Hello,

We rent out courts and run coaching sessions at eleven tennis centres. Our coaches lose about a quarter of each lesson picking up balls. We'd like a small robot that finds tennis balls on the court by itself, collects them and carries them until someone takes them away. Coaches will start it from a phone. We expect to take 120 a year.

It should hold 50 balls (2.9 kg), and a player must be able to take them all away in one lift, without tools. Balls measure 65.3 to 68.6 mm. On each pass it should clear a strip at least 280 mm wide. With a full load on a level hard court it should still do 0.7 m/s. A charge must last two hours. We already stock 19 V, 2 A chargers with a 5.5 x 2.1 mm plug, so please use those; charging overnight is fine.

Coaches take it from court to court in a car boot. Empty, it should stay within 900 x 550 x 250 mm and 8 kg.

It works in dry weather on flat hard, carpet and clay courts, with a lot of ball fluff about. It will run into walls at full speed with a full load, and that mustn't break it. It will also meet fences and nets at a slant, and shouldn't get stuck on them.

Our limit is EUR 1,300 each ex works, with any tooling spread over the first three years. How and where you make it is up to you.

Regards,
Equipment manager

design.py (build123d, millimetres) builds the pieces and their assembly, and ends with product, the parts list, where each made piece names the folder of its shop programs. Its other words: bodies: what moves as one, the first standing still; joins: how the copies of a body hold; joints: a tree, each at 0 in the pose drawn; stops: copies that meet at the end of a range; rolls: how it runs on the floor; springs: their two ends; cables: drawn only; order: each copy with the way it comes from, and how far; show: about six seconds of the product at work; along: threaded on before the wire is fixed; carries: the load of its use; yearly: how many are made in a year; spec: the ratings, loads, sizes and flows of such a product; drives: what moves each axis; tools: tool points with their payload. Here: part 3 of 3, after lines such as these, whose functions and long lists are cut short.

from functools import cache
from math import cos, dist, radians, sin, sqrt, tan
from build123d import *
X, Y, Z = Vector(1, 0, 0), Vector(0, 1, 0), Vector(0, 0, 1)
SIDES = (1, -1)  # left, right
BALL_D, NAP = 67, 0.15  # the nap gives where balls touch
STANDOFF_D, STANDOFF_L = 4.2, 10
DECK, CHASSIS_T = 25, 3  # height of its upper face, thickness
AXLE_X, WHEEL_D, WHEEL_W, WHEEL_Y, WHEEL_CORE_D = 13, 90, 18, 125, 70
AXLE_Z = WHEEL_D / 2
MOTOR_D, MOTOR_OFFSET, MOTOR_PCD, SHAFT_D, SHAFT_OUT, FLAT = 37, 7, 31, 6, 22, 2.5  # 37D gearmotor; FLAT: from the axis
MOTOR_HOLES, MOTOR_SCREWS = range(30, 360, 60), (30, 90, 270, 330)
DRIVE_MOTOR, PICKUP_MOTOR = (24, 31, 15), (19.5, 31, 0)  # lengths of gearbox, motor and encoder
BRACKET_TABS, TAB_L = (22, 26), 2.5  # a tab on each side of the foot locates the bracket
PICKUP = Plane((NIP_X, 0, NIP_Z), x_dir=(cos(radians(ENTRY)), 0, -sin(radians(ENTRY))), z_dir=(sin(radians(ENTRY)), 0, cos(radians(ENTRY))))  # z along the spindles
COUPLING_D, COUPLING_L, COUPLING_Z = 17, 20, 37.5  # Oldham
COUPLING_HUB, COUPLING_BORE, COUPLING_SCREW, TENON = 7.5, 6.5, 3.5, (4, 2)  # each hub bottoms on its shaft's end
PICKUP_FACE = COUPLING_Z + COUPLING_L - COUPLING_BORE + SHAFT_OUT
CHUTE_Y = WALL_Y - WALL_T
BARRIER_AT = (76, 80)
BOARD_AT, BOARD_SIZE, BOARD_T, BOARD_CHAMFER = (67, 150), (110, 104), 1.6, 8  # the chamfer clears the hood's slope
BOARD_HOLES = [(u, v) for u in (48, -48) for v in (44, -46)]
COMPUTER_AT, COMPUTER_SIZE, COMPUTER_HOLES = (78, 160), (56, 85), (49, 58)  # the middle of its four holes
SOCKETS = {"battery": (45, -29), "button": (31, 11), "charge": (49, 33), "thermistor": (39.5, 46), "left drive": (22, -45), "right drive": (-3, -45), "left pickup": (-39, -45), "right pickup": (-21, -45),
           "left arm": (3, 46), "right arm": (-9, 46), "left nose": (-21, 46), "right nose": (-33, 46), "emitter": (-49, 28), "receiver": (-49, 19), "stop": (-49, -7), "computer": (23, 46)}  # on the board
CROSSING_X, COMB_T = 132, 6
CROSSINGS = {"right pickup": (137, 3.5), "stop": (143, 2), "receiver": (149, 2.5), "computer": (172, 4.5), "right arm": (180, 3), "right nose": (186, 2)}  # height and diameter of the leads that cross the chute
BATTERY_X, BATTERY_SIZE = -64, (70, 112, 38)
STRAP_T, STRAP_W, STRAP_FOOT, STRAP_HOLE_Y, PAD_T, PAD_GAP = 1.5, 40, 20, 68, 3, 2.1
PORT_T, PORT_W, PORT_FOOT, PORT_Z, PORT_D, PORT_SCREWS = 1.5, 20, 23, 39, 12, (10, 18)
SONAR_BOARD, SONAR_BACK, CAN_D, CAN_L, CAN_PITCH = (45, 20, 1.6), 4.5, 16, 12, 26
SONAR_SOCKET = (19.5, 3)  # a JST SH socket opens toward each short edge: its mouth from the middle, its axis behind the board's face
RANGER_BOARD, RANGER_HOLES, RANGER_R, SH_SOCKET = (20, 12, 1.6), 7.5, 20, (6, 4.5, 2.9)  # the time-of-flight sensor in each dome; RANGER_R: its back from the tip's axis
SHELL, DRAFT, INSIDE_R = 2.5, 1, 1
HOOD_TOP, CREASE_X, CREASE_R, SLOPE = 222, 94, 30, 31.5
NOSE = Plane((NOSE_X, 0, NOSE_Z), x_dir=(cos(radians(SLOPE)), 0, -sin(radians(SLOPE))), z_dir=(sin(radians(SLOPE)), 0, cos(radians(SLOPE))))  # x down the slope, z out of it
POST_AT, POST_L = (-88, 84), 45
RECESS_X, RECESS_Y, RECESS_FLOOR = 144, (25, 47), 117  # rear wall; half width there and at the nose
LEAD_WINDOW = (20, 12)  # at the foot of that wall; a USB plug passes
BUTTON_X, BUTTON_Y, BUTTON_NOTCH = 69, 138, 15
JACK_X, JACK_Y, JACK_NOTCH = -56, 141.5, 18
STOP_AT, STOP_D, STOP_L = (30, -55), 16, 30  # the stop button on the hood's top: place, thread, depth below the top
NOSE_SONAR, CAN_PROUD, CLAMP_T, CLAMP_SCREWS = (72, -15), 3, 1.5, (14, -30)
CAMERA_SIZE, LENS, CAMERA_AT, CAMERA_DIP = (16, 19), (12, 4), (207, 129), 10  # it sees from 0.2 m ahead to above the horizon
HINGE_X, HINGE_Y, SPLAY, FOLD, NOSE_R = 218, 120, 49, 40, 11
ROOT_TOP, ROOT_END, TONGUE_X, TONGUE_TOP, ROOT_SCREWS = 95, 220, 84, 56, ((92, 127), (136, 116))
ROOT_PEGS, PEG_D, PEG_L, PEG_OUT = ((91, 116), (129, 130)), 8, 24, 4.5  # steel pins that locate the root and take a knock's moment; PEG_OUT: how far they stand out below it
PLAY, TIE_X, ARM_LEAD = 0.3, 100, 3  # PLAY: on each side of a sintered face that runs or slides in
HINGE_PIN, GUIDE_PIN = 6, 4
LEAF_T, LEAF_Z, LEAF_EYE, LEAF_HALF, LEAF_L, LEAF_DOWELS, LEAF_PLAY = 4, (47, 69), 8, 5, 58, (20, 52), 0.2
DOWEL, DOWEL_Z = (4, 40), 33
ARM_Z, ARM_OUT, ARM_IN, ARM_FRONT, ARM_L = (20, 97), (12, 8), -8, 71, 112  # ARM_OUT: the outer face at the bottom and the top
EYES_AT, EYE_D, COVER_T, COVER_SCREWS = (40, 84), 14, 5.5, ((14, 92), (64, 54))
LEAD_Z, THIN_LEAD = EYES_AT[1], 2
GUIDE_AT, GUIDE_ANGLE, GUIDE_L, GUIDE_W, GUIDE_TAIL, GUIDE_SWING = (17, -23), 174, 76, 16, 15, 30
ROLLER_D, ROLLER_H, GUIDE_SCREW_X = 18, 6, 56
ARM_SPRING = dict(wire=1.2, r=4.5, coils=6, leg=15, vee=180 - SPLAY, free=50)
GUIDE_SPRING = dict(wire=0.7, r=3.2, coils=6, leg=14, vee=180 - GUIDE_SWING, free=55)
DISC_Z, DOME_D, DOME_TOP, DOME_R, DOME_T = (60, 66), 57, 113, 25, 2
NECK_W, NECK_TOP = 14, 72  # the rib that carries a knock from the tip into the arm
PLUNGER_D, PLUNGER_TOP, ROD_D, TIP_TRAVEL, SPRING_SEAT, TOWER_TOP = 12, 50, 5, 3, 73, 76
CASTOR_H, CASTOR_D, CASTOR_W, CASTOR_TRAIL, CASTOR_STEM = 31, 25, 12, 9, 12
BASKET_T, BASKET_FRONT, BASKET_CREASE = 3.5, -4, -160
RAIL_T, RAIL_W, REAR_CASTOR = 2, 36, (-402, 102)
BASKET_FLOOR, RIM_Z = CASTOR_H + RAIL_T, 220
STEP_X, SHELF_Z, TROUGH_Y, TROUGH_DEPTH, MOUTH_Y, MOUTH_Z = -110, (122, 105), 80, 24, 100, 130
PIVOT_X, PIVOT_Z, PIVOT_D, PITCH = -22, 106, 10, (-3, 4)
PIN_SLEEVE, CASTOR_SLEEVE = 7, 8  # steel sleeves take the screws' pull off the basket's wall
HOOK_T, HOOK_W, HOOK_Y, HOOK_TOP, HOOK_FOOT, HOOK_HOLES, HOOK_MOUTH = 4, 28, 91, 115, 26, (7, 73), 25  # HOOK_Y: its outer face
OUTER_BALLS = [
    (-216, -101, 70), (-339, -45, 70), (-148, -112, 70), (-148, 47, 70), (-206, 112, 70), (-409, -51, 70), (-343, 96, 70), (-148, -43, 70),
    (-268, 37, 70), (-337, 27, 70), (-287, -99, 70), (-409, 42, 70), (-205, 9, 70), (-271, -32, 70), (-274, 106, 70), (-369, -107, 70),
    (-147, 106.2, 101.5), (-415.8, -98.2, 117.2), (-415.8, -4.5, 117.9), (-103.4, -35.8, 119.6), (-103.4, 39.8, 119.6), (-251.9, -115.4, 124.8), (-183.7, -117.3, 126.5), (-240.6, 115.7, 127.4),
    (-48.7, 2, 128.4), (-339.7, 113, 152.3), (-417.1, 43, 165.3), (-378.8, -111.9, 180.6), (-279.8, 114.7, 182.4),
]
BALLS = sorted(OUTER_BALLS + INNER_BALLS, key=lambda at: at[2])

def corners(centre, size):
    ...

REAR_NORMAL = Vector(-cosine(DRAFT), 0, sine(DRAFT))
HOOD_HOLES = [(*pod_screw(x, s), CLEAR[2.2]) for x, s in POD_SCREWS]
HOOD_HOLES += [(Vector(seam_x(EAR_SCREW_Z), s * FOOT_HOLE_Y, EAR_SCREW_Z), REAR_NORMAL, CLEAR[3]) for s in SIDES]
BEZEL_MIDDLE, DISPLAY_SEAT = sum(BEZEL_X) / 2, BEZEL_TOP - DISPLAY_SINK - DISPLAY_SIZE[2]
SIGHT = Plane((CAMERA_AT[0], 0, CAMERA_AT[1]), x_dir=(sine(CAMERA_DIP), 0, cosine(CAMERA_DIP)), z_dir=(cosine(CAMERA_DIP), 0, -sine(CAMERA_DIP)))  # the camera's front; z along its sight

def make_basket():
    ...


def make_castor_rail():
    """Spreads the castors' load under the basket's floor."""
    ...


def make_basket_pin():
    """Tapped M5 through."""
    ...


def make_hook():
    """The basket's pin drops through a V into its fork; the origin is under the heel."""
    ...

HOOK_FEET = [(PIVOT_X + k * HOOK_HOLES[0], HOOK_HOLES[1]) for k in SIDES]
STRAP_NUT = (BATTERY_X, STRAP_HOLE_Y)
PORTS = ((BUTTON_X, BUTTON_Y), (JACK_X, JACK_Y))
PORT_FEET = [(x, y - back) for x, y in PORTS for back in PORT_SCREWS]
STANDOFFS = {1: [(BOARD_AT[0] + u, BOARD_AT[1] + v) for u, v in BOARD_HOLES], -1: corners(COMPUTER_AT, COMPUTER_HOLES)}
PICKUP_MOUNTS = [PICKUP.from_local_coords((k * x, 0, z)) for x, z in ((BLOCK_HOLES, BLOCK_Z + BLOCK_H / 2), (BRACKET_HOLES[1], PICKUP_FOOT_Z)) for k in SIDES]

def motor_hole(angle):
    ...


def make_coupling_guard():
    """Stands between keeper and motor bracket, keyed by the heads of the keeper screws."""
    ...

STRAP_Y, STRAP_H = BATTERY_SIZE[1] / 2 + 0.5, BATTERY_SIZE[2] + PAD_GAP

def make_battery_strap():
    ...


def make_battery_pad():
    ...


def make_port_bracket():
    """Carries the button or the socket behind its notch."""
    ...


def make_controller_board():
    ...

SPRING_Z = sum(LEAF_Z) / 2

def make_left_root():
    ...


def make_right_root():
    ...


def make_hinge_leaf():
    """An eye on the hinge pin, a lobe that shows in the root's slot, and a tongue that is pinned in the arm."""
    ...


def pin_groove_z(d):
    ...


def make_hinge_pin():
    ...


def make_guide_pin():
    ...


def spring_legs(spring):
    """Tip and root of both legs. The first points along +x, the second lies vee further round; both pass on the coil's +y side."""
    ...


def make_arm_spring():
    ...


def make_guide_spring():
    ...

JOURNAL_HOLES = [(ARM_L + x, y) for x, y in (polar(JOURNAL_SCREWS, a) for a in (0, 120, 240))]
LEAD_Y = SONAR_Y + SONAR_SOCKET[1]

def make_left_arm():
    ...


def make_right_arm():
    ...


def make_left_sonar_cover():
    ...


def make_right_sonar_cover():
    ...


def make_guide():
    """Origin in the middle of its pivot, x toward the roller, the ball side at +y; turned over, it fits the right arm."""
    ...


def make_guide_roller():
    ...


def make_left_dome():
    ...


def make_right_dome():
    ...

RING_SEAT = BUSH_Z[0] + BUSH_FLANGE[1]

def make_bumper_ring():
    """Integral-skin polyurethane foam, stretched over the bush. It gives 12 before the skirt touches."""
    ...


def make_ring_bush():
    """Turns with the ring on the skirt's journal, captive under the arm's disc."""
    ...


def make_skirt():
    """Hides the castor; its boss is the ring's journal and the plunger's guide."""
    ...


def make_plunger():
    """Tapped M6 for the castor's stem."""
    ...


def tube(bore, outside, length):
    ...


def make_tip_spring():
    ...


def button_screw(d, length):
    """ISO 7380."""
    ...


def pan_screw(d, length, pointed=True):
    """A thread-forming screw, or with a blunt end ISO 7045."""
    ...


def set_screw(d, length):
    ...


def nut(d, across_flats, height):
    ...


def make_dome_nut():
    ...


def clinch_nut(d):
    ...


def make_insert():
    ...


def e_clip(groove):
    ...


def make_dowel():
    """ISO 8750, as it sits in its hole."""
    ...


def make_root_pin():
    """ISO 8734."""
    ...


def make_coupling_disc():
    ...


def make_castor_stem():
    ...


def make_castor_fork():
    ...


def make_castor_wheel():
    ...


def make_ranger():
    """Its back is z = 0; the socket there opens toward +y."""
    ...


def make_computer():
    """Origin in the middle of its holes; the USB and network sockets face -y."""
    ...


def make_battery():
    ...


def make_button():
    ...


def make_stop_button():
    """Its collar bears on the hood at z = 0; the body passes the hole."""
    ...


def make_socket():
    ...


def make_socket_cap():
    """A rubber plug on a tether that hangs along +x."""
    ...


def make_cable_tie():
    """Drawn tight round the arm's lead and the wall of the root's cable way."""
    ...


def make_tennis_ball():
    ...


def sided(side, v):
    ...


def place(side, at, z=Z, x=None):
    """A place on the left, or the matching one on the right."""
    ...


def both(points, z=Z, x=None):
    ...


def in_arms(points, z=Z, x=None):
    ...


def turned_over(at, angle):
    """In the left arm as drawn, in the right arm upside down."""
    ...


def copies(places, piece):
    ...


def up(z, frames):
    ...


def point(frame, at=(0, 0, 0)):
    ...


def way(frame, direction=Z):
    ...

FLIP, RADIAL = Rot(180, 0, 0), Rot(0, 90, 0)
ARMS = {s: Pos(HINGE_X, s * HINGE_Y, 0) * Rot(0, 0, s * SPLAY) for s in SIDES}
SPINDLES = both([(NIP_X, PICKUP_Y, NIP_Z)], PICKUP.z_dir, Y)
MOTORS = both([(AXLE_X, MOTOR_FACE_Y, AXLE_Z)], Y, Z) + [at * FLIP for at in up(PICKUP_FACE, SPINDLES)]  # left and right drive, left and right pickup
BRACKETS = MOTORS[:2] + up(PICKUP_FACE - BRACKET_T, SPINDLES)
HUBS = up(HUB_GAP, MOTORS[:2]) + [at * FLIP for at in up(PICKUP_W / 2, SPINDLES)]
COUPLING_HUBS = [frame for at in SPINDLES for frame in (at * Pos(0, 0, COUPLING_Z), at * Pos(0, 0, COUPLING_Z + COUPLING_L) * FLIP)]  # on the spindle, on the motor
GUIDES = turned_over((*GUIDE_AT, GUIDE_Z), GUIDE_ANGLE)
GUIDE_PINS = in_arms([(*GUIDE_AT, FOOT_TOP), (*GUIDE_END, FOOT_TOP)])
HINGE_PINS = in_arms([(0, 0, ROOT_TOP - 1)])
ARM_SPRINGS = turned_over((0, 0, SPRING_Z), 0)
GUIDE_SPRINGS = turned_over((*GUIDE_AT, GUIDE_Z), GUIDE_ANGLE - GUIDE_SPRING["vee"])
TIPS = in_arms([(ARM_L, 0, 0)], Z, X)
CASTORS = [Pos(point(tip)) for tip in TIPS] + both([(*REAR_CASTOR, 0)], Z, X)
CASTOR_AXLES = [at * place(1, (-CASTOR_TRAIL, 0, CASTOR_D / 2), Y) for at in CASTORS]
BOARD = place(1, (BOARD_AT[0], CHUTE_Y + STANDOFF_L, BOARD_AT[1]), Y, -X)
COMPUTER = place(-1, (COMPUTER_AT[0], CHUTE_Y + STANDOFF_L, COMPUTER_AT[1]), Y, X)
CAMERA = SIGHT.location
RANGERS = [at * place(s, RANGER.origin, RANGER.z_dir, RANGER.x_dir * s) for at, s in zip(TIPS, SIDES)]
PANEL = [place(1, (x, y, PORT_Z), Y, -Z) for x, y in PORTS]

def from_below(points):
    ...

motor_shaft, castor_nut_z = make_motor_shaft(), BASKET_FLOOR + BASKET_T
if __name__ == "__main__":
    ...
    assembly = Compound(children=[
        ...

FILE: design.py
        *copies(up(COUPLING_Z + COUPLING_HUB, SPINDLES), make_coupling_disc()),  # Coupling disc
        *copies(SPINDLES, make_coupling_guard()),  # Coupling guard
        *copies([at * Pos(FLAT + 5, 0, COUPLING_SCREW) * RADIAL for at in COUPLING_HUBS], set_screw(3, 5)),  # Coupling set screw
        *copies(both([at + Y * CHUTE_Y for at in PICKUP_MOUNTS], -Y), button_screw(4, 8)),  # Mount screw
        # Electrics
        *copies([place(1, (x, CHUTE_Y, z), Y) for x, z in STANDOFFS[1]], tube(3, STANDOFF_D, STANDOFF_L)),  # Board standoff
        *copies([place(-1, (x, CHUTE_Y, z), Y) for x, z in STANDOFFS[-1]], tube(2.5, STANDOFF_D, STANDOFF_L)),  # Computer standoff
        BOARD * make_controller_board(),  # Controller board-1
        COMPUTER * make_computer(),  # Computer-1
        *copies([BOARD * Pos(u, v, BOARD_T) for u, v in BOARD_HOLES], button_screw(3, 8)),  # Board screw
        *copies([COMPUTER * Pos(u, v, BOARD_T) for u, v in corners((0, 0), COMPUTER_HOLES)], pan_screw(2.5, 6, False)),  # Computer screw
        Pos(BATTERY_X, 0, DECK) * make_battery(),  # Battery-1
        Pos(BATTERY_X, 0, DECK + STRAP_H - PAD_T) * make_battery_pad(),  # Battery pad-1
        Pos(BATTERY_X, 0, DECK) * make_battery_strap(),  # Battery strap-1
        *copies(both([(*STRAP_NUT, DECK + STRAP_T)]), clinch_nut(4)),  # Strap nut
        *copies(from_below([STRAP_NUT]), button_screw(4, 8)),  # Strap screw
        *copies([Pos(x, y, DECK) for x, y in PORTS], make_port_bracket()),  # Port bracket
        *copies([Pos(x, y, DECK + PORT_T) for x, y in PORT_FEET], clinch_nut(3)),  # Port nut
        *copies(from_below(PORT_FEET)[:4], button_screw(3, 8)),  # Port screw
        PANEL[0] * make_button(),  # Power button-1
        Pos(*STOP_AT, HOOD_TOP) * make_stop_button(),  # Stop button-1
        Pos(*STOP_AT, HOOD_TOP - SHELL) * FLIP * nut(STOP_D, 19, 3),  # Stop nut-1
        PANEL[1] * make_socket(),  # Charging socket-1
        PANEL[1] * make_socket_cap(),  # Socket cap-1
        *copies([at * FLIP for at in up(-PORT_T, PANEL)], nut(PORT_D, 14, 2.5)),  # Panel nut
        # Arms
        Location() * make_left_root(),  # Left root-1
        Location() * make_right_root(),  # Right root-1
        *copies(both([(x, y, DECK) for x, y in ROOT_SCREWS], -Z), make_insert()),  # Root insert
        *copies(both([(x, y, DECK - PEG_OUT) for x, y in ROOT_PEGS]), make_root_pin()),  # Root pin
        *copies(from_below(ROOT_SCREWS), button_screw(4, 10)),  # Root screw
        *copies([place(1, (TIE_X, s * (HINGE_Y - NOSE_R + 3), TONGUE_TOP - 3), X, Y) for s in SIDES], make_cable_tie()),  # Cable tie
        ARMS[1] * make_left_arm(),  # Left arm-1
        ARMS[-1] * make_right_arm(),  # Right arm-1
        *copies([turned_over((0, 0, z), 0)[k] for k in (0, 1) for z in LEAF_Z], make_hinge_leaf()),  # Hinge leaf
        *copies(in_arms([(x, 0, DOWEL_Z) for x in LEAF_DOWELS]), make_dowel()),  # Leaf dowel
        *copies(HINGE_PINS, make_hinge_pin()),  # Hinge pin
        *copies(up(pin_groove_z(HINGE_PIN), HINGE_PINS), e_clip(4)),  # Hinge clip
        *copies(ARM_SPRINGS, make_arm_spring()),  # Arm spring
        ARMS[1] * make_left_sonar_cover(),  # Left sonar cover-1
        ARMS[-1] * make_right_sonar_cover(),  # Right sonar cover-1
        *copies(in_arms([(x, ARM_IN - COVER_T + 1.2, z) for x, z in COVER_SCREWS], -Y), pan_screw(2.2, 9.5)),  # Cover screw
        *copies(GUIDES, make_guide()),  # Guide
        *copies(GUIDE_PINS, make_guide_pin()),  # Guide pin
        *copies(up(pin_groove_z(GUIDE_PIN), GUIDE_PINS), e_clip(3.2)),  # Guide clip
        *copies(GUIDE_SPRINGS, make_guide_spring()),  # Guide spring
        *copies([at * Pos(GUIDE_L, 0, -ROLLER_H / 2) for at in GUIDES], make_guide_roller()),  # Guide roller
        *copies([at * place(1, (GUIDE_SCREW_X, GUIDE_W / 2 - 1.8, 0), Y) for at in GUIDES], pan_screw(2.2, 4.5)),  # Guide screw
        # Tips
        TIPS[0] * make_left_dome(),  # Left dome-1
        TIPS[1] * make_right_dome(),  # Right dome-1
        *copies(RANGERS, make_ranger()),  # Side sensor
        *copies([at * Pos(k * RANGER_HOLES, 0, RANGER_BOARD[2]) for at in RANGERS for k in SIDES], pan_screw(2.2, 6.5)),  # Sensor screw
        *copies(TIPS, make_bumper_ring()),  # Bumper ring
        *copies(TIPS, make_ring_bush()),  # Ring bush
        *copies(TIPS, make_skirt()),  # Skirt
        *copies(in_arms([(x, y, DISC_Z[1]) for x, y in JOURNAL_HOLES]), pan_screw(2.9, 13)),  # Skirt screw
        *copies(TIPS, make_plunger()),  # Plunger
        *copies(up(TOWER_TOP, TIPS), e_clip(4)),  # Plunger clip
        *copies(up(PLUNGER_TOP, TIPS), make_tip_spring()),  # Tip spring
        *copies(CASTORS, make_castor_stem()),  # Castor stem
        *copies(CASTORS, make_castor_fork()),  # Castor fork
        *copies(CASTOR_AXLES, make_castor_wheel()),  # Castor wheel
        # Basket
        *copies([Pos(PIVOT_X, HOOK_Y, DECK), Pos(PIVOT_X, -HOOK_Y, DECK) * Rot(0, 0, 180)], make_hook()),  # Hook
        *copies(both([(x, y, DECK + HOOK_T) for x, y in HOOK_FEET]), clinch_nut(4)),  # Hook nut
        *copies(from_below(HOOK_FEET), button_screw(4, 10)),  # Hook screw
        Location() * make_basket(),  # Basket-1
        *copies(both([(PIVOT_X, TROUGH_Y, PIVOT_Z)], Y), make_basket_pin()),  # Basket pin
        *copies(both([(PIVOT_X, TROUGH_Y, PIVOT_Z)], -Y), tube(5.3, PIN_SLEEVE, BASKET_T)),  # Pin sleeve
        *copies(both([(PIVOT_X, TROUGH_Y - BASKET_T, PIVOT_Z)], -Y), tube(5.3, 10, 1)),  # Pin washer
        *copies(both([(PIVOT_X, TROUGH_Y - BASKET_T - 1, PIVOT_Z)], -Y), button_screw(5, 16)),  # Pin screw
        Pos(REAR_CASTOR[0], 0, CASTOR_H) * make_castor_rail(),  # Castor rail-1
        *copies(up(BASKET_FLOOR, CASTORS[2:]), tube(6.4, CASTOR_SLEEVE, BASKET_T)),  # Castor sleeve
        *copies(up(castor_nut_z, CASTORS[2:]), tube(6.4, 12, 1.6)),  # Castor washer
        *copies(up(castor_nut_z + 1.6, CASTORS[2:]), make_dome_nut()),  # Castor nut
        *copies([Pos(at) for at in BALLS], make_tennis_ball()),  # Tennis ball
    ])


# ---------------------------------------------------------------- Product

ORANGE, WHITE, DARK = "#f0601a plastic", "#eeeeec plastic", "#1c1c1e plastic"
HANDS = (("left", 0, 1), ("right", 1, -1))  # name, place in the lists of copies, side


def some(piece, group=0, count=1):
    """The names of one group of a piece's copies."""
    return [f"{piece}-{group * count + n + 1}" for n in range(count)]


def one(piece, k=0):
    return some(piece, k)[0]


def own(hand, piece):
    return f"{hand.title()} {piece}-1"


def made(material, finish, *names, **more):
    return {name: {"folder": name.lower().replace(" ", "_"), "material": material, "finish": finish, **more} for name in names}


def bought(what, *names, **more):
    return {name: {"bought": what, **more} for name in names}


def thread(d, pitch, start, end, male=False):
    return {"male": male, "d": d, "pitch": pitch, "from": list(start), "to": list(end)}


MOTOR_THREADS = [thread(3, 0.5, motor_hole(a), motor_hole(a) - Z * 4) for a in MOTOR_HOLES]
DRIVE_UNIT, PICKUP_UNIT = "DC gear motor 37D, 12 V, 50:1, 200 rpm, 5.5 A stall, with Hall encoder for 3.3 V", "DC gear motor 37D, 12 V, 6.3:1, 1600 rpm, 5.5 A stall"
CASTOR_UNIT = "swivel castor 25 mm, M6 stem, 15 kg"

pieces = {
    **made("ABS", ORANGE, "Hood", "Rear cover"),
    **made("PA12", "#f0601a paint", "Nose panel", "Left dome", "Right dome"),
    **made("HDPE", "#c6c7c6 plastic", "Basket"),
    **made("PA12", WHITE, "Left root", "Right root", "Left arm", "Right arm", "Left sonar cover", "Right sonar cover", "Guide", "Skirt", "Camera bezel"),
    **made("foam", WHITE, "Bumper ring"),
    **made("ABS", DARK, "Bridge", "Drive core", "Pickup core", "Coupling guard"),
    **made("PC", "clear", "Window"),
    **made("acetal (POM)", WHITE, "Ring bush", "Guide roller"),
    **made("acetal (POM)", DARK, "Ramp", "Deflector"),
    **made("rubber NR", "#dcdcd8 rubber", "Drive tyre"),
    **made("rubber NR", "black rubber", "Pickup tyre"),
    **made("felt", "grey felt", "Felt washer"),
    **made("foam", "black foam", "Battery pad"),
    **made("aluminium 5052-H32", "white paint", "Chassis"),
    **made("aluminium 5052-H32", "aluminium", "Battery strap", "Castor rail", "Sonar clamp", "Keeper"),
    **made("aluminium 6061-T6", "aluminium", "Hub", "Bearing block", "Bearing spacer", "Inner spacer"),
    **made("steel DC01", "zinc steel", "Motor bracket"),
    **made("mild steel S235", "zinc steel", "Left wall", "Right wall", "Hook"),
    **made("structural steel S355", "zinc steel", "Hinge leaf"),
    **made("alloy steel 42CrMo4", "nickel", "Hinge pin"),
    **made("steel DC01", "white paint", "Port bracket"),
    **made("stainless steel 303", "stainless steel", "Pickup shaft", "Guide pin", "Plunger", "Basket pin"),
    **made("spring steel", "steel", "Guide spring", flexible=True),
    **made("spring steel", "steel", "Arm spring", "Tip spring"),
    **made("FR4", "green", "Controller board"),
    **bought(DRIVE_UNIT, "Drive motor", finish="steel", material="steel", grams=198, threads=MOTOR_THREADS),
    **bought(DRIVE_UNIT, "Drive motor shaft", finish="steel", material="steel", grams=7),
    **bought(PICKUP_UNIT, "Pickup motor", finish="steel", material="steel", grams=173, threads=MOTOR_THREADS),
    **bought(PICKUP_UNIT, "Pickup motor shaft", finish="steel", material="steel", grams=7),
    **bought("Oldham coupling hub 17, blind bore 6, 2.2 N m", "Coupling hub", finish="aluminium", material="aluminium", grams=4, threads=[thread(3, 0.5, (3, 0, COUPLING_SCREW), (8, 0, COUPLING_SCREW))]),
    **bought("Oldham torque disc 17, 1 mm offset", "Coupling disc", finish=DARK, material="acetal (POM)", grams=1),
    **bought("BEARING 626", "Bearing outer ring", "Bearing inner ring"),
    **bought(CASTOR_UNIT, "Castor stem", finish="zinc steel", material="steel", grams=10, threads=[thread(6, 1, Z * CASTOR_H, Z * (CASTOR_H + CASTOR_STEM), True)]),
    **bought(CASTOR_UNIT, "Castor fork", finish="blackened steel", material="steel", grams=14),
    **bought(CASTOR_UNIT, "Castor wheel", finish=DARK, material="PA6", grams=6),
    **bought("lithium-ion pack 3S4P, 11.1 V 8.8 Ah, 30 A, with protection board, XT60 plug and thermistor", "Battery", finish="#2050a0 plastic", grams=590),
    **bought("single-board computer with Wi-Fi and heat sink, 5 V 6 W, 85 x 56", "Computer", finish="#1f6b3a plastic", grams=62),
    **bought("USB camera module 19 x 19, 120 degree lens, 5 V 0.8 W", "Camera", finish=DARK, grams=9, threads=[thread(2, 0.4, (0, s * 9.5, -8), (0, s * 5.5, -8)) for s in SIDES]),
    **bought("2.0 inch SPI display panel 240 x 320 with its ribbon, 34.6 x 47.8 x 2.2, 3.3 V 0.2 W", "Display", finish=DARK, material="glass", grams=8),
    **bought("ultrasonic sensor 45 x 20 with I2C address and two side-entry JST SH sockets, 3.3 V 0.01 W", "Ultrasonic module", finish=DARK, grams=9),
    **bought("time-of-flight distance sensor VL53L1X on a 20 x 12 board with JST SH socket, 3.3 V 0.06 W", "Side sensor", finish=DARK, grams=1),
    **bought("infrared emitter, M6 barrel, 3.3 V 0.05 W", "Barrier emitter", finish=DARK, grams=3, threads=[thread(6, 1, Z, Z * 16, True)]),
    **bought("infrared receiver, M6 barrel, 3.3 V 0.01 W", "Barrier receiver", finish=DARK, grams=3, threads=[thread(6, 1, Z, Z * 16, True)]),
    **bought("latching push button 12 mm, 36 V 2 A", "Power button", finish="stainless steel", grams=8, threads=[thread(PORT_D, 0.75, (0, 0, 0), -Z * 14, True)]),
    **bought("DC panel socket 5.5 x 2.1, M12, 24 V 5 A", "Charging socket", finish=DARK, grams=5, threads=[thread(PORT_D, 0.75, (0, 0, 0), -Z * 11, True)]),
    **bought("rubber dust cap for a DC socket", "Socket cap", finish="black rubber", material="rubber", grams=1),
    **bought("emergency stop button for a 16 mm hole, latching, red 40 mm head 26 high, one break contact 24 V 1 A", "Stop button", finish="#d01818 plastic", grams=25, threads=[thread(STOP_D, 1, (0, 0, 0), -Z * 12, True)]),
    **bought("panel nut M16 x 1, 19 across flats", "Stop nut", finish="nickel", material="brass", grams=3, threads=[thread(STOP_D, 1, (0, 0, 0), Z * 3)]),
    **bought("panel nut M12 x 0.75, 14 across flats", "Panel nut", finish="nickel", material="brass", grams=1, threads=[thread(PORT_D, 0.75, (0, 0, 0), Z * 2.5)]),

    **bought("hexagon spacer M3 x 45, tapped at both ends", "Cover post", finish="brass", material="brass", grams=8, threads=[thread(3, 0.5, Z * a, Z * b) for a, b in ((0, 10), (POST_L, POST_L - 10))]),
    **bought("steel spacer sleeve 5.3 x 7 x 3.5", "Pin sleeve", finish="zinc steel", material="steel", grams=0.5),
    **bought("steel spacer sleeve 6.4 x 8 x 3.5", "Castor sleeve", finish="zinc steel", material="steel", grams=0.5),
    **bought("tennis ball", "Tennis ball", finish="#d6e62a felt", material="felt", grams=58, prop=True),
    **bought("cable tie 2.5 x 100", "Cable tie", finish=DARK, material="PA6", grams=0.3),
    # The machine screws and set screws have a locking patch, which their sizes don't name
    **bought("ISO7380 M3x5", "Motor screw"),
    **bought("ISO7380 M3x8", "Hood screw", "Post screw", "Board screw", "Port screw"),
    **bought("ISO7380 M3x16", "Drive wheel screw", finish="blackened steel"),
    **bought("ISO7380 M3x20", "Pickup wheel screw", finish="blackened steel"),
    **bought("ISO7380 M4x8", "Wall screw", "Bracket screw", "Mount screw", "Keeper screw", "Strap screw"),
    **bought("ISO7380 M4x10", "Root screw", "Hook screw"),
    **bought("ISO7380 M5x16", "Pin screw"),
    **bought("ISO7045 M2x6", "Camera screw"),
    **bought("ISO7045 M2.5x6", "Computer screw"),
    **bought("ISO4026 M4x8", "Hub set screw"),
    **bought("ISO4026 M3x5", "Coupling set screw"),
    **bought("TAPPING 2.2x4.5", "Guide screw"),
    **bought("TAPPING 2.2x6.5", "Sensor screw"),
    **bought("TAPPING 2.2x9.5", "Pod screw", "Cover screw"),
    **bought("TAPPING 2.9x9.5", "Clamp screw", "Bridge screw"),
    **bought("TAPPING 2.9x13", "Bezel screw", "Skirt screw"),
    **bought("CLINCH M4", "Wall nut", "Strap nut", "Bracket nut", "Hook nut"),
    **bought("CLINCH M3", "Ear nut", "Port nut"),
    **bought("STANDOFF M3x10", "Board standoff"),
    **bought("STANDOFF M2.5x10", "Computer standoff"),
    **bought("INSERT M4x8", "Root insert"),
    **bought("ISO4035 M6", "Barrier nut"),
    **bought("DIN1587 M6", "Castor nut"),
    **bought("ISO7089 M6", "Castor washer"),
    **bought("ISO7089 M5", "Pin washer"),
    **bought("coiled spring pin ISO 8750, 4 x 40", "Leaf dowel", finish="steel", material="spring steel", grams=2.6),
    **bought("hardened dowel pin ISO 8734, 8 x 24", "Root pin", finish="steel", material="steel", grams=9.4),
    **bought("DIN6799 4", "Shaft clip", "Hinge clip", "Plunger clip"),
    **bought("DIN6799 3.2", "Guide clip"),
}

bodies = {"frame": ["Chassis-1"], "basket": ["Basket-1", "Castor rail-1", *[n for piece in ("Basket pin", "Pin sleeve", "Pin washer", "Pin screw", "Castor sleeve", "Castor washer", "Castor nut") for n in some(piece, 0, 2)], *some("Castor stem", 1, 2), *some("Tennis ball", 0, len(BALLS))]}
joints = [{"name": "basket pitch", "type": "hinge", "on": "frame", "moves": "basket", "at": [PIVOT_X, 0, PIVOT_Z], "axis": Y, "range": PITCH, "lifts_off": True, "lifted": True, "holds_by": "load"}]
joins = [["Window-1", "Hood-1", "glue"], ["Nose panel-1", "Hood-1", "glue"], ["Display-1", "Camera bezel-1", "glue"], ["Battery pad-1", "Battery strap-1", "glue"], ["Socket cap-1", "Charging socket-1", "press"]]
for nuts, sheet, sheets, count in (("Strap nut", "Battery strap", 1, 2), ("Port nut", "Port bracket", 2, 2), ("Bracket nut", "Motor bracket", 4, 2), ("Hook nut", "Hook", 2, 2)):
    joins += [[n, one(sheet, k), "press"] for k in range(sheets) for n in some(nuts, k, count)]
joins += [[one("Tennis ball", n), "Basket-1", "rests"] for n, at in enumerate(BALLS) if at in OUTER_BALLS]
joins += [[one("Tennis ball", n), one("Tennis ball", m), "rests"] for n, at in enumerate(BALLS) for m, under in enumerate(BALLS) if under[2] < at[2] and dist(at, under) < BALL_D + 0.2]
stops, springs, drives = [], [], []


def hinge(name, on, members, frame, axis=Z, **more):
    """A body and the hinge that it turns on."""
    bodies[name] = members
    joints.append({"name": name, "type": "hinge", "on": on, "moves": name, "at": point(frame), "axis": axis, **more})


def wheel_parts(n, kind):
    return [one("Hub", n), one("Hub set screw", n), one(f"{kind} core", n % 2), one(f"{kind} tyre", n % 2), *some(f"{kind} wheel screw", n % 2, 4)]


for hand, k, s in HANDS:
    arm, guide, plunger = (f"{hand} {name}" for name in ("arm", "guide", "plunger"))
    hinge(f"{hand} wheel", "frame", [one("Drive motor shaft", k), *wheel_parts(k, "Drive")], HUBS[k], Y)
    spindle = [one(p, k) for p in ("Pickup motor shaft", "Pickup shaft", "Inner spacer", "Shaft clip", "Coupling disc")] + [n for p in ("Coupling hub", "Coupling set screw", "Bearing inner ring") for n in some(p, k, 2)]
    hinge(f"{hand} pickup", "frame", spindle + wheel_parts(k + 2, "Pickup"), SPINDLES[k], PICKUP.z_dir * -s)
    fixed = [own(hand, p) for p in ("arm", "sonar cover", "dome")] + [one(p, k) for p in ("Ultrasonic module", "Side sensor", "Skirt", "Guide spring", "Tip spring")] + [one(p, 2 * k) for p in ("Guide pin", "Guide clip")]
    hinge(arm, "frame", fixed + some("Hinge leaf", k, 2) + some("Leaf dowel", k, 2) + some("Cover screw", k, 2) + some("Sensor screw", k, 2) + some("Skirt screw", k, 3), ARMS[s] * Pos(0, 0, SPRING_Z), Z * -s, range=[0, FOLD])
    hinge(guide, arm, [one("Guide", k), one("Guide screw", k), one("Guide pin", 2 * k + 1), one("Guide clip", 2 * k + 1)], GUIDES[k], Z * s, range=[0, GUIDE_SWING])
    hinge(f"{hand} roller", guide, [one("Guide roller", k)], GUIDES[k] * Pos(GUIDE_L, 0, 0))
    hinge(f"{hand} ring", arm, [one("Bumper ring", k), one("Ring bush", k)], TIPS[k] * Pos(0, 0, RING_SEAT))
    bodies[plunger] = [one(p, k) for p in ("Plunger", "Plunger clip", "Castor stem")]
    joints.append({"name": plunger, "type": "turn-slide", "on": arm, "moves": plunger, "at": point(TIPS[k], Z * PLUNGER_TOP), "axis": Z, "range": {"slide": [0, TIP_TRAVEL], "turn": [-180, 180]}})
    for end, n, on in (("tip", k, plunger), ("rear", k + 2, "basket")):
        hinge(f"{hand} {end} swivel", on, [one("Castor fork", n)], CASTORS[n] * Pos(0, 0, CASTOR_H - 4))
        hinge(f"{hand} {end} castor", f"{hand} {end} swivel", [one("Castor wheel", n)], CASTOR_AXLES[n], Y)
    stops += [
        {"joint": arm, "at": 0, "between": [own(hand, "arm"), own(hand, "root")]},
        {"joint": arm, "at": FOLD, "between": [own(hand, "arm"), own(hand, "root")]},
        *[{"joint": guide, "at": at, "between": [one("Guide", k), own(hand, "arm")]} for at in (0, GUIDE_SWING)],
        {"joint": f"{plunger}.slide", "at": 0, "between": [one("Plunger clip", k), own(hand, "arm")]},
        {"joint": f"{plunger}.slide", "at": TIP_TRAVEL, "between": [one("Castor stem", k), one("Skirt", k)]},
    ]
    for name, spring, frame, first, second in (("Arm spring", ARM_SPRING, ARM_SPRINGS[k], arm, "frame"), ("Guide spring", GUIDE_SPRING, GUIDE_SPRINGS[k], arm, guide)):
        springs.append({"copy": one(name, k), "from": [first, point(frame, spring_legs(spring)[0])], "to": [second, point(frame, spring_legs(spring)[-1])]})
    springs.append({"copy": one("Tip spring", k), "from": [plunger, point(TIPS[k], Z * PLUNGER_TOP)], "to": [arm, point(TIPS[k], Z * SPRING_SEAT)]})
    # At 11.1 V; rated is a quarter of the stall torque
    drives += [
        {"joint": f"{hand} wheel", "by": [one("Drive motor", k), one("Drive motor shaft", k)], "rated": 0.48, "peak": 1.9, "speed": 1110, "brake": False},
        {"joint": f"{hand} pickup", "by": [one("Pickup motor", k), one("Pickup motor shaft", k)], "rated": 0.067, "peak": 0.27, "speed": 8880, "brake": False},
    ]
    joins += [[one(f"{kind} tyre", k), one(f"{kind} core", k), "glue"] for kind in ("Drive", "Pickup")]
    joins += [[one("Bumper ring", k), one("Ring bush", k), "press"], [one("Felt washer", k), one("Motor bracket", k), "glue"], [one("Cable tie", k), own(hand, "root"), "tie"], [own(hand, "dome"), own(hand, "arm"), "snap"]]
    joins += [[n, own(hand, "wall"), "press"] for n in (*some("Wall nut", k, 3), one("Ear nut", k), *some(("Board standoff", "Computer standoff")[k], 0, 4))]
    joins += [[n, own(hand, "root"), "press"] for n in some("Root insert", k, 2)]  # knurled and melted in
    joins += [[n, own(hand, "root"), "press"] for n in some("Root pin", k, 2)]
    joins += [[n, leaf, "press"] for n in some("Leaf dowel", k, 2) for leaf in some("Hinge leaf", k, 2)]
    joins += [[n, one("Pickup shaft", k), "press"] for n in some("Bearing inner ring", k, 2)]


# Order of assembly


def put(names, direction=None, travel=30):
    names = [names] if isinstance(names, str) else names
    return {"put": names, **({"from": Vector(direction), "travel": travel} if direction else {})}


def group(name, steps, direction, travel):
    """Built aside, then put in as one."""
    return [{"group": name, "steps": steps}, put(f"@{name}", direction, travel)]


def steered(name, steps, *moves):
    """Built aside, then put in by several straight moves, which are given from its place outward."""
    return [{"group": name, "steps": steps}, {"put": [f"@{name}"], "path": list(moves)}]


def motor_steps(n, kind):
    out = way(MOTORS[n])
    return [put(one("Motor bracket", n)), put(some("Bracket nut", n, 2), way(BRACKETS[n], X), 8), put([one(f"{kind} motor", n % 2), one(f"{kind} motor shaft", n % 2)], -out, 60), put(some("Motor screw", n, 4), out)]


def wheel_steps(n, kind):
    out = way(HUBS[n])
    wheel = group(f"wheel {n + 1}", [put(one(f"{kind} core", n % 2)), put(one(f"{kind} tyre", n % 2), -out)], out, 30)
    return [put(one("Hub", n), out), put(one("Hub set screw", n), way(HUBS[n], X), 15), *wheel, put(some(f"{kind} wheel screw", n % 2, 4), out)]


def wall_steps(hand, k, s):
    axis, out = PICKUP.z_dir, Y * s
    rings = [put([one("Bearing outer ring", n), one("Bearing inner ring", n)], axis) for n in (2 * k, 2 * k + 1)]
    hubs = [[put(one("Coupling hub", n), way(COUPLING_HUBS[n])), put(one("Coupling set screw", n), out, 15)] for n in (2 * k, 2 * k + 1)]
    cartridge = [put(one("Pickup shaft", k)), rings[0], put(one("Inner spacer", k), axis), put(one("Bearing spacer", k), axis), rings[1], put(one("Shaft clip", k), -out)]
    spindle = [put(one("Bearing block", k)), *group(f"{hand} cartridge", cartridge, axis, 50), put(one("Keeper", k), axis), put(some("Keeper screw", k, 2), axis), *hubs[0], *wheel_steps(k + 2, "Pickup")]
    return [
        put(own(hand, "wall")), put(some("Wall nut", k, 3), Z, 8), put(one("Ear nut", k), -REAR_NORMAL, 8), put(some(("Board standoff", "Computer standoff")[k], 0, 4), -out),
        put(one(("Barrier emitter", "Barrier receiver")[k]), -out), put(one("Barrier nut", k), out),
        *group(f"{hand} spindle", spindle, out, 50), put(some("Mount screw", 2 * k, 2), -out), put(one("Coupling disc", k), axis), put(one("Coupling guard", k), axis, 40),
        *group(f"{hand} pickup motor", motor_steps(k + 2, "Pickup") + hubs[1], axis, 50), put(some("Mount screw", 2 * k + 1, 2), -out),
    ]


def castor(n, direction=-Z):
    return put([one(f"Castor {part}", n) for part in ("stem", "fork", "wheel")], direction, 50)


def pinned(n):
    return [put(one("Guide pin", n), Z, 40), put(one("Guide clip", n), way(GUIDE_PINS[n], -X), 12)]


def arm_steps(hand, k, s):
    along, inward, toward_roller = way(ARMS[s], X), way(ARMS[s], -Y * s), way(GUIDES[k], X)
    guide = [put(one("Guide", k)), put(one("Guide roller", k), toward_roller), *pinned(2 * k + 1), put(one("Guide screw", k), way(GUIDES[k], Y), 10), put(one("Guide spring", k), -toward_roller)]
    tip = [put(one("Skirt", k)), *group(f"{hand} bumper", [put(one("Ring bush", k)), put(one("Bumper ring", k), Z, 40)], Z, 40)]
    outer = [
        put(own(hand, "arm")), put(some("Hinge leaf", k, 2), -along, 70), put(some("Leaf dowel", k, 2), -Z, 60),
        put(one("Ultrasonic module", k), inward), put(own(hand, "sonar cover"), inward), put(some("Cover screw", k, 2), inward),
        *group(f"{hand} tip", tip, -Z, 50), put(some("Skirt screw", k, 3), Z), put(one("Tip spring", k), -Z, 75),
        *group(f"{hand} leg", [put(one("Plunger", k)), castor(k)], -Z, 80), put(one("Plunger clip", k), -along, 12),
        put(one("Side sensor", k), way(RANGERS[k])), put(some("Sensor screw", k, 2), way(RANGERS[k])), put(own(hand, "dome"), Z, 50),
    ]
    return [
        put(own(hand, "root")), put(some("Root insert", k, 2), -Z), put(some("Root pin", k, 2), -Z), put(one("Arm spring", k), X, 40),
        *group(f"{hand} outer arm", outer, along, 100), put(one("Hinge pin", k), Z, 80), put(one("Hinge clip", k), way(HINGE_PINS[k], -X), 12),
        *group(f"{hand} finger", guide, toward_roller, 40), *pinned(2 * k), {"put": [one("Cable tie", k)], "in_place": "tied"},
    ]


chute = [
    *wall_steps(*HANDS[0]), put("Bridge-1", -Y), put(some("Bridge screw", 0, 3), Y), put("Ramp-1", -Y), put("Deflector-1", -Y),
    *group("right side", wall_steps(*HANDS[1]), -Y, 60), put(some("Bridge screw", 1, 3), -Y),
    put("Controller board-1", Y), put(some("Board screw", 0, 4), Y), put("Computer-1", -Y), put(some("Computer screw", 0, 4), -Y),
]
nose = [put("Nose panel-1"), put(some("Ultrasonic module", 1, 2), -NOSE.x_dir), put(some("Sonar clamp", 0, 2), -NOSE.x_dir), put(some("Clamp screw", 0, 4), -NOSE.x_dir)]
eye = [put("Camera bezel-1"), put("Camera-1", -SIGHT.z_dir, 50), put("Camera screw-1", way(CAMERA, Y)), put("Camera screw-2", way(CAMERA, -Y)), put("Display-1", NOSE.z_dir)]
hood = [put("Hood-1"), put("Stop button-1", Z, 50), put("Stop nut-1", -Z, 40), *group("nose", nose, NOSE.x_dir, 40), *group("eye", eye, Z, 70), put(some("Bezel screw", 0, 2), -Z), put("Window-1", NOSE.z_dir, 40)]
basket = [put("Basket-1"), put(some("Castor sleeve", 0, 2), Z), put("Castor rail-1", -Z), castor(2), castor(3), put(some("Castor washer", 0, 2), Z), put(some("Castor nut", 0, 2), Z)]
order = [put("Chassis-1")]
for hand, k, s in HANDS:
    basket += [put(one("Pin sleeve", k), -Y * s), put(one("Basket pin", k), Y * s), put(one("Pin washer", k), -Y * s), put(one("Pin screw", k), -Y * s)]
    port = [put(one("Port bracket", k)), put(some("Port nut", k, 2), Z, 8), put(one(("Power button", "Charging socket")[k]), Y), put(one("Panel nut", k), -Y)]
    order += [*group(f"port {k + 1}", port, Z, 40), put(some("Port screw", k, 2), -Z)]
order += [*group("chute", chute, Z, 120), put(some("Wall screw", 0, 6), -Z)]
for hand, k, s in HANDS:
    drive = [*motor_steps(k, "Drive"), put(one("Felt washer", k), Y * s), *wheel_steps(k, "Drive")]
    order += [*steered(f"{hand} drive", drive, Z * (TAB_L + 0.2), Y * s * 3, Z * 23, Y * s * 110), put(some("Bracket screw", k, 2), -Z)]
    order += [*group(f"{hand} hook", [put(one("Hook", k)), put(some("Hook nut", k, 2), Z, 8)], Z, 100), put(some("Hook screw", k, 2), -Z)]
order += [put("Battery-1", Z, 60)]
order += [*group("strap", [put("Battery strap-1"), put(some("Strap nut", 0, 2), Z, 8), put("Battery pad-1", -Z, 50)], Z, 60), put(some("Strap screw", 0, 2), -Z), put(some("Cover post", 0, 2), Z), put(some("Post screw", 0, 2), -Z)]
for hand, k, s in HANDS:
    order += [*steered(f"{hand} arm and root", arm_steps(hand, k, s), Z * (PEG_OUT + 0.5), X * 100), put(some("Root screw", k, 2), -Z)]
order += [put("Rear cover-1", Z, 110), put(some("Post screw", 1, 2), Z), *group("hood", hood, Z, 200)]
order += [put(one(piece, n), HOOD_HOLES[first + n][1]) for piece, first, count in (("Pod screw", 0, 3), ("Hood screw", 3, 2)) for n in range(count)]
order += [put("Socket cap-1", Y), *group("basket", basket, Z, 200), *[put(name, Z, 200) for name in some("Tennis ball", 0, len(BALLS))]]

# Rails
#   11.1 V, 25 A fused: battery -> XT60 -> blade fuse -> two P-channel switches -> four VNH5019 bridges (12 A each); 22 A with all four motors stalled.
#     The power button and the stop button's break contact, in series, hold these switches on; opening either cuts the drives at once, and pulls the bridges' enable line low as well.
#   11.1 V, 4 A fused: battery -> a switch of its own -> the converter. The microcontroller holds it on until the computer has shut down.
#   19 V, 3 A fused: charging socket -> diode -> LT3652 (12.6 V, 2 A, stopped by the pack's thermistor) -> battery. A plugged-in supply pulls the enable line low.
#   5 V, 5 A: LM22678 -> computer (and through it camera and display), microcontroller module and the 3.3 V regulator.
#   3.3 V, 0.6 A: AP2112 -> encoders, ultrasonic modules, side sensors, light barrier and the inertial sensor on the board.
# Loads, each on a keyed plug of its own
#   drive motors, 5.5 A at stall: a bridge each, six cores with the encoder's two channels to the microcontroller
#   pickup motors, 5.5 A at stall: a bridge each, two cores, the right bridge's inputs crossed so that they counter-rotate; the current sense finds a jam
#   four ultrasonic modules: four cores, an I2C bus for each side, fired in turn by their addresses; each side sensor is chained to its arm's module
#   light barrier: two and three cores, one input; thermistor: two cores to the charger
#   computer: six cores with the serial link; camera: USB; display: a ribbon to the computer's header


def lead(d, corners_of_way, finish="black rubber", first_on=(None, 0)):
    """A cable that runs straight and bends at three diameters' radius. first_on: the body that carries its first so many points."""
    way_points = [Vector(p) for p in corners_of_way]
    heading = [(b - a).normalized() for a, b in zip(way_points, way_points[1:])]
    through = [(way_points[0], heading[0])]
    for corner, before, after in zip(way_points[1:], heading, heading[1:]):
        back = 3.2 * d * tan(radians(before.get_angle(after) / 2))
        through += [(corner - before * back, before), (corner + after * back, after)]
    through.append((way_points[-1], heading[-1]))
    return {"d": d, "finish": finish, "through": [[first_on[0] if n < first_on[1] else "frame", at, along] for n, (at, along) in enumerate(through)]}


def plugged(socket, y):
    """The last two corners of a lead: straight inward from y into its socket on the board."""
    at = point(BOARD, (*SOCKETS[socket], BOARD_T))
    return [(at.X, y, at.Z), at]


def on_nose(x, y, z):
    return NOSE.from_local_coords((x, y, z))


def arm_lead(hand, s, onward):
    """From the module round the hinge pin, through a slack loop in the hollow root and along its tongue."""
    groove = (HINGE_Y - NOSE_R + 3 + ARM_LEAD / 2, TONGUE_TOP - 4)
    in_arm = [point(ARMS[s], (x, s * LEAD_Y, LEAD_Z)) for x in (EYES_AT[0] - SONAR_SOCKET[0], 5)]
    in_root = [(190, HINGE_Y + 6, LEAD_Z), (184, HINGE_Y, 36), (162, *groove), (TONGUE_X - 8, *groove), (72, 96, 78)]
    return lead(ARM_LEAD, [*in_arm, *[sided(s, p) for p in in_root], *onward], first_on=(f"{hand} arm", 2))


def side_lead(hand, k, s):
    """From the module's other socket along the neck, and over the plunger to the sensor in the dome."""
    neck, socket = NECK_TOP + THIN_LEAD / 2 + 0.2, point(RANGERS[k], (0, 0, -SH_SOCKET[2] / 2))
    in_arm = [point(ARMS[s], (x, s * LEAD_Y, z)) for x, z in ((EYES_AT[0] + SONAR_SOCKET[0], LEAD_Z), (63, LEAD_Z), (70, neck), (ARM_L - 17, neck), (ARM_L - 17, 96))]
    return lead(THIN_LEAD, [*in_arm, (socket.X, socket.Y, 96), socket], "white rubber", (f"{hand} arm", 12))


def nose_lead(s, onward):
    """From the module's outer socket to the back of the hood and forward again: the loop lets the hood be set aside and unplugged."""
    (y, z), x = NOSE_SONAR, CAN_PROUD - CAN_L - SONAR_SOCKET[1]
    under_hood = [on_nose(x, y + SONAR_SOCKET[0], z), on_nose(x, 98.5, z), on_nose(-110, 97.5, z), (104, 90, 206), (24, 90, 208), (24, 70, 212)]
    return lead(THIN_LEAD, [*[sided(s, p) for p in under_hood], *onward])


def across(name, y_from, y_to):
    """The right side's leads cross in front of the chute, through the bridge's comb."""
    return [(CROSSING_X, y, CROSSINGS[name][0]) for y in (y_from, y_to)]


ENCODER = Vector(AXLE_X, 48, AXLE_Z + MOTOR_OFFSET)
PICKUP_LEAD = [point(SPINDLES[0], (MOTOR_OFFSET, out, PICKUP_FACE + sum(PICKUP_MOTOR) - 6)) for out in (17.2, 34)]
BARRIER_LEAD = [(BARRIER_AT[0], CHUTE_Y + y, BARRIER_AT[1]) for y in (16, 30)]
PACK_FRONT, WINDOW_Z = BATTERY_X + BATTERY_SIZE[0] / 2, RECESS_FLOOR + LEAD_WINDOW[1] / 2
header = lambda along, y: [point(COMPUTER, (24.5, along, z)) for z in (y - CHUTE_Y - STANDOFF_L, 10)]
usb = [point(COMPUTER, (-19, along, 9)) for along in (-72, -54.5)]
cables = [
    lead(6, [(PACK_FRONT, 50, 44), (-13, 50, 44), (-6, 66, 78), (18, 82, 86), *plugged("battery", 84)], "red rubber"),
    lead(2, [(PACK_FRONT, 44, 54), (-22, 44, 54), (-16, 46, 82), (9, 64, 86), (10, 72, 150), (10, 72, 190), *plugged("thermistor", 72)]),
    lead(3.5, [point(PANEL[1], -Z * 18), (JACK_X, 96, PORT_Z), (-44, 95, 76), (12, 95, 80), (14, 94, 150), *plugged("charge", 84)], "red rubber"),
    lead(3, [point(PANEL[0], -Z * 20), (BUTTON_X, 97, PORT_Z), (52, 96, 100), *plugged("button", 90)]),
    # The stop button's lead hangs in a loop for the hood, and runs on between the right wall and the computer
    lead(2, [(*STOP_AT, HOOD_TOP - STOP_L), (*STOP_AT, 96), (44, -45, 96), (44, -45, 170), (92, -45, 170), (120, -45, CROSSINGS["stop"][0]), *across("stop", -45, 68), *plugged("stop", 68)]),
    lead(4.5, [ENCODER + X * 17.4, ENCODER + X * 33, (46, 88, 54), *plugged("left drive", 84)]),
    lead(4.5, [*[sided(-1, ENCODER + Z * z) for z in (17.4, 36.5)], (-32, -54, 77), (-32, 76, 74), (70, 76, 75), *plugged("right drive", 76)]),
    lead(3.5, [*PICKUP_LEAD, (122, 80, 140), *plugged("left pickup", 80)], "red rubber"),
    lead(3.5, [*[sided(-1, p) for p in PICKUP_LEAD], (CROSSING_X + 6, -10, CROSSINGS["right pickup"][0]), *across("right pickup", 15, 70), (106, 72, 126), *plugged("right pickup", 74)], "red rubber"),
    arm_lead("left", 1, plugged("left arm", 84)),
    arm_lead("right", -1, [*across("right arm", -90, 88), *plugged("right arm", 84)]),
    *[side_lead(*hand) for hand in HANDS],
    nose_lead(1, [(70, 70, 210), *plugged("left nose", 70)]),
    nose_lead(-1, [(92, -66, 212), (122, -62, 192), *across("right nose", -48, 64), *plugged("right nose", 68)]),
    lead(2.5, [*BARRIER_LEAD, (100, 90, 120), *plugged("emitter", 78)]),
    lead(2.5, [*[sided(-1, p) for p in BARRIER_LEAD], *across("receiver", -62, 54), (126, 64, 158), *plugged("receiver", 68)]),
    lead(4.5, [*header(16, 78)[::-1], *across("computer", -78, 95), (70, 95, 176), *plugged("computer", 80)], "red rubber"),
    # Camera and display, with loops that let the hood be set aside and unplugged
    lead(3.5, [*[SIGHT.from_local_coords((-3, 0, -back)) for back in (CAMERA_SIZE[0], 32)], (160, 0, WINDOW_Z), (CROSSING_X, 0, WINDOW_Z), (CROSSING_X + 1, -40, 130), (134, -90, 140), (16, -86, 135), (usb[0].X, -86, usb[0].Z), *usb]),
    lead(1, [*[on_nose(-37, 5, z) for z in (DISPLAY_SEAT, -16)], (176, 5, 140), (160, 5, WINDOW_Z), (CROSSING_X - 8, 5, WINDOW_Z), (CROSSING_X - 6, -20, 142), (CROSSING_X - 5, -68, 156), (112, -70, 148), (30, -70, 148), (30, -70, COMPUTER_AT[1]), *header(0, 70)], "grey rubber"),
]


def each(joint, value):
    return {f"{hand} {joint}": value for hand, _, _ in HANDS}


product = {
    "name": "HS tennis ball collecting robot",
    "yearly": 120,
    "pieces": pieces,
    "bodies": bodies,
    "joins": joins,
    "joints": joints,
    "stops": stops,
    "springs": springs,
    "drives": drives,
    "rolls": {"along": X, "wheels": [[f"{hand} {joint}", one(piece, k + n)] for hand, k, _ in HANDS for joint, piece, n in (("wheel", "Drive tyre", 0), ("tip castor", "Castor wheel", 0), ("rear castor", "Castor wheel", 2))]},
    "tools": [{"on": "Basket-1", "at": [-270, 0, 110], "payload_kg": 2.9}],
    "carries": [{"on": ["Basket-1"], "newtons": 29}],
    "cables": cables,
    "order": order,
    "show": [
        {"move": {"roll": 350, **each("pickup", 2160)}, "seconds": 1.5},
        {"move": {"roll": 600, **each("pickup", 4320), **each("roller", 720)}, "seconds": 1.2},
        {"move": {"roll": 680, "left arm": FOLD, "left ring": 240}, "seconds": 0.7},
        {"move": {"roll": 760, "left arm": 0, "right arm": FOLD, "right ring": -240}, "seconds": 0.7},
        {"move": {**each("tip swivel", 180), **each("rear swivel", 180)}, "seconds": 0.4},
        {"move": {"roll": 400, "right arm": 0, **each("ring", 0)}, "seconds": 0.9},
        {"move": {"roll": 200, **each("guide", GUIDE_SWING - 2)}, "seconds": 0.6},
        {"move": {"roll": 0, **each("guide", 0)}, "seconds": 0.6},
    ],
    "spec": {
        "size": [790, 490, 248],
        "grams": 6900,
        "volts": 11.1, "watts": 35, "run_hours": 2,
        "loads": [
            {"on": "Ring bush-1", "newtons": 300, "way": [-1, 0, 0]},
            {"on": "Nose panel-1", "newtons": 100, "way": -NOSE.x_dir, "at": on_nose(0, NOSE_SONAR[0], -35)},  # pushing against a bag or a foot
            {"on": "Pickup tyre-1", "newtons": 80, "way": [0, 1, 0]},  # the largest ball in the nip
        ],
    },
}
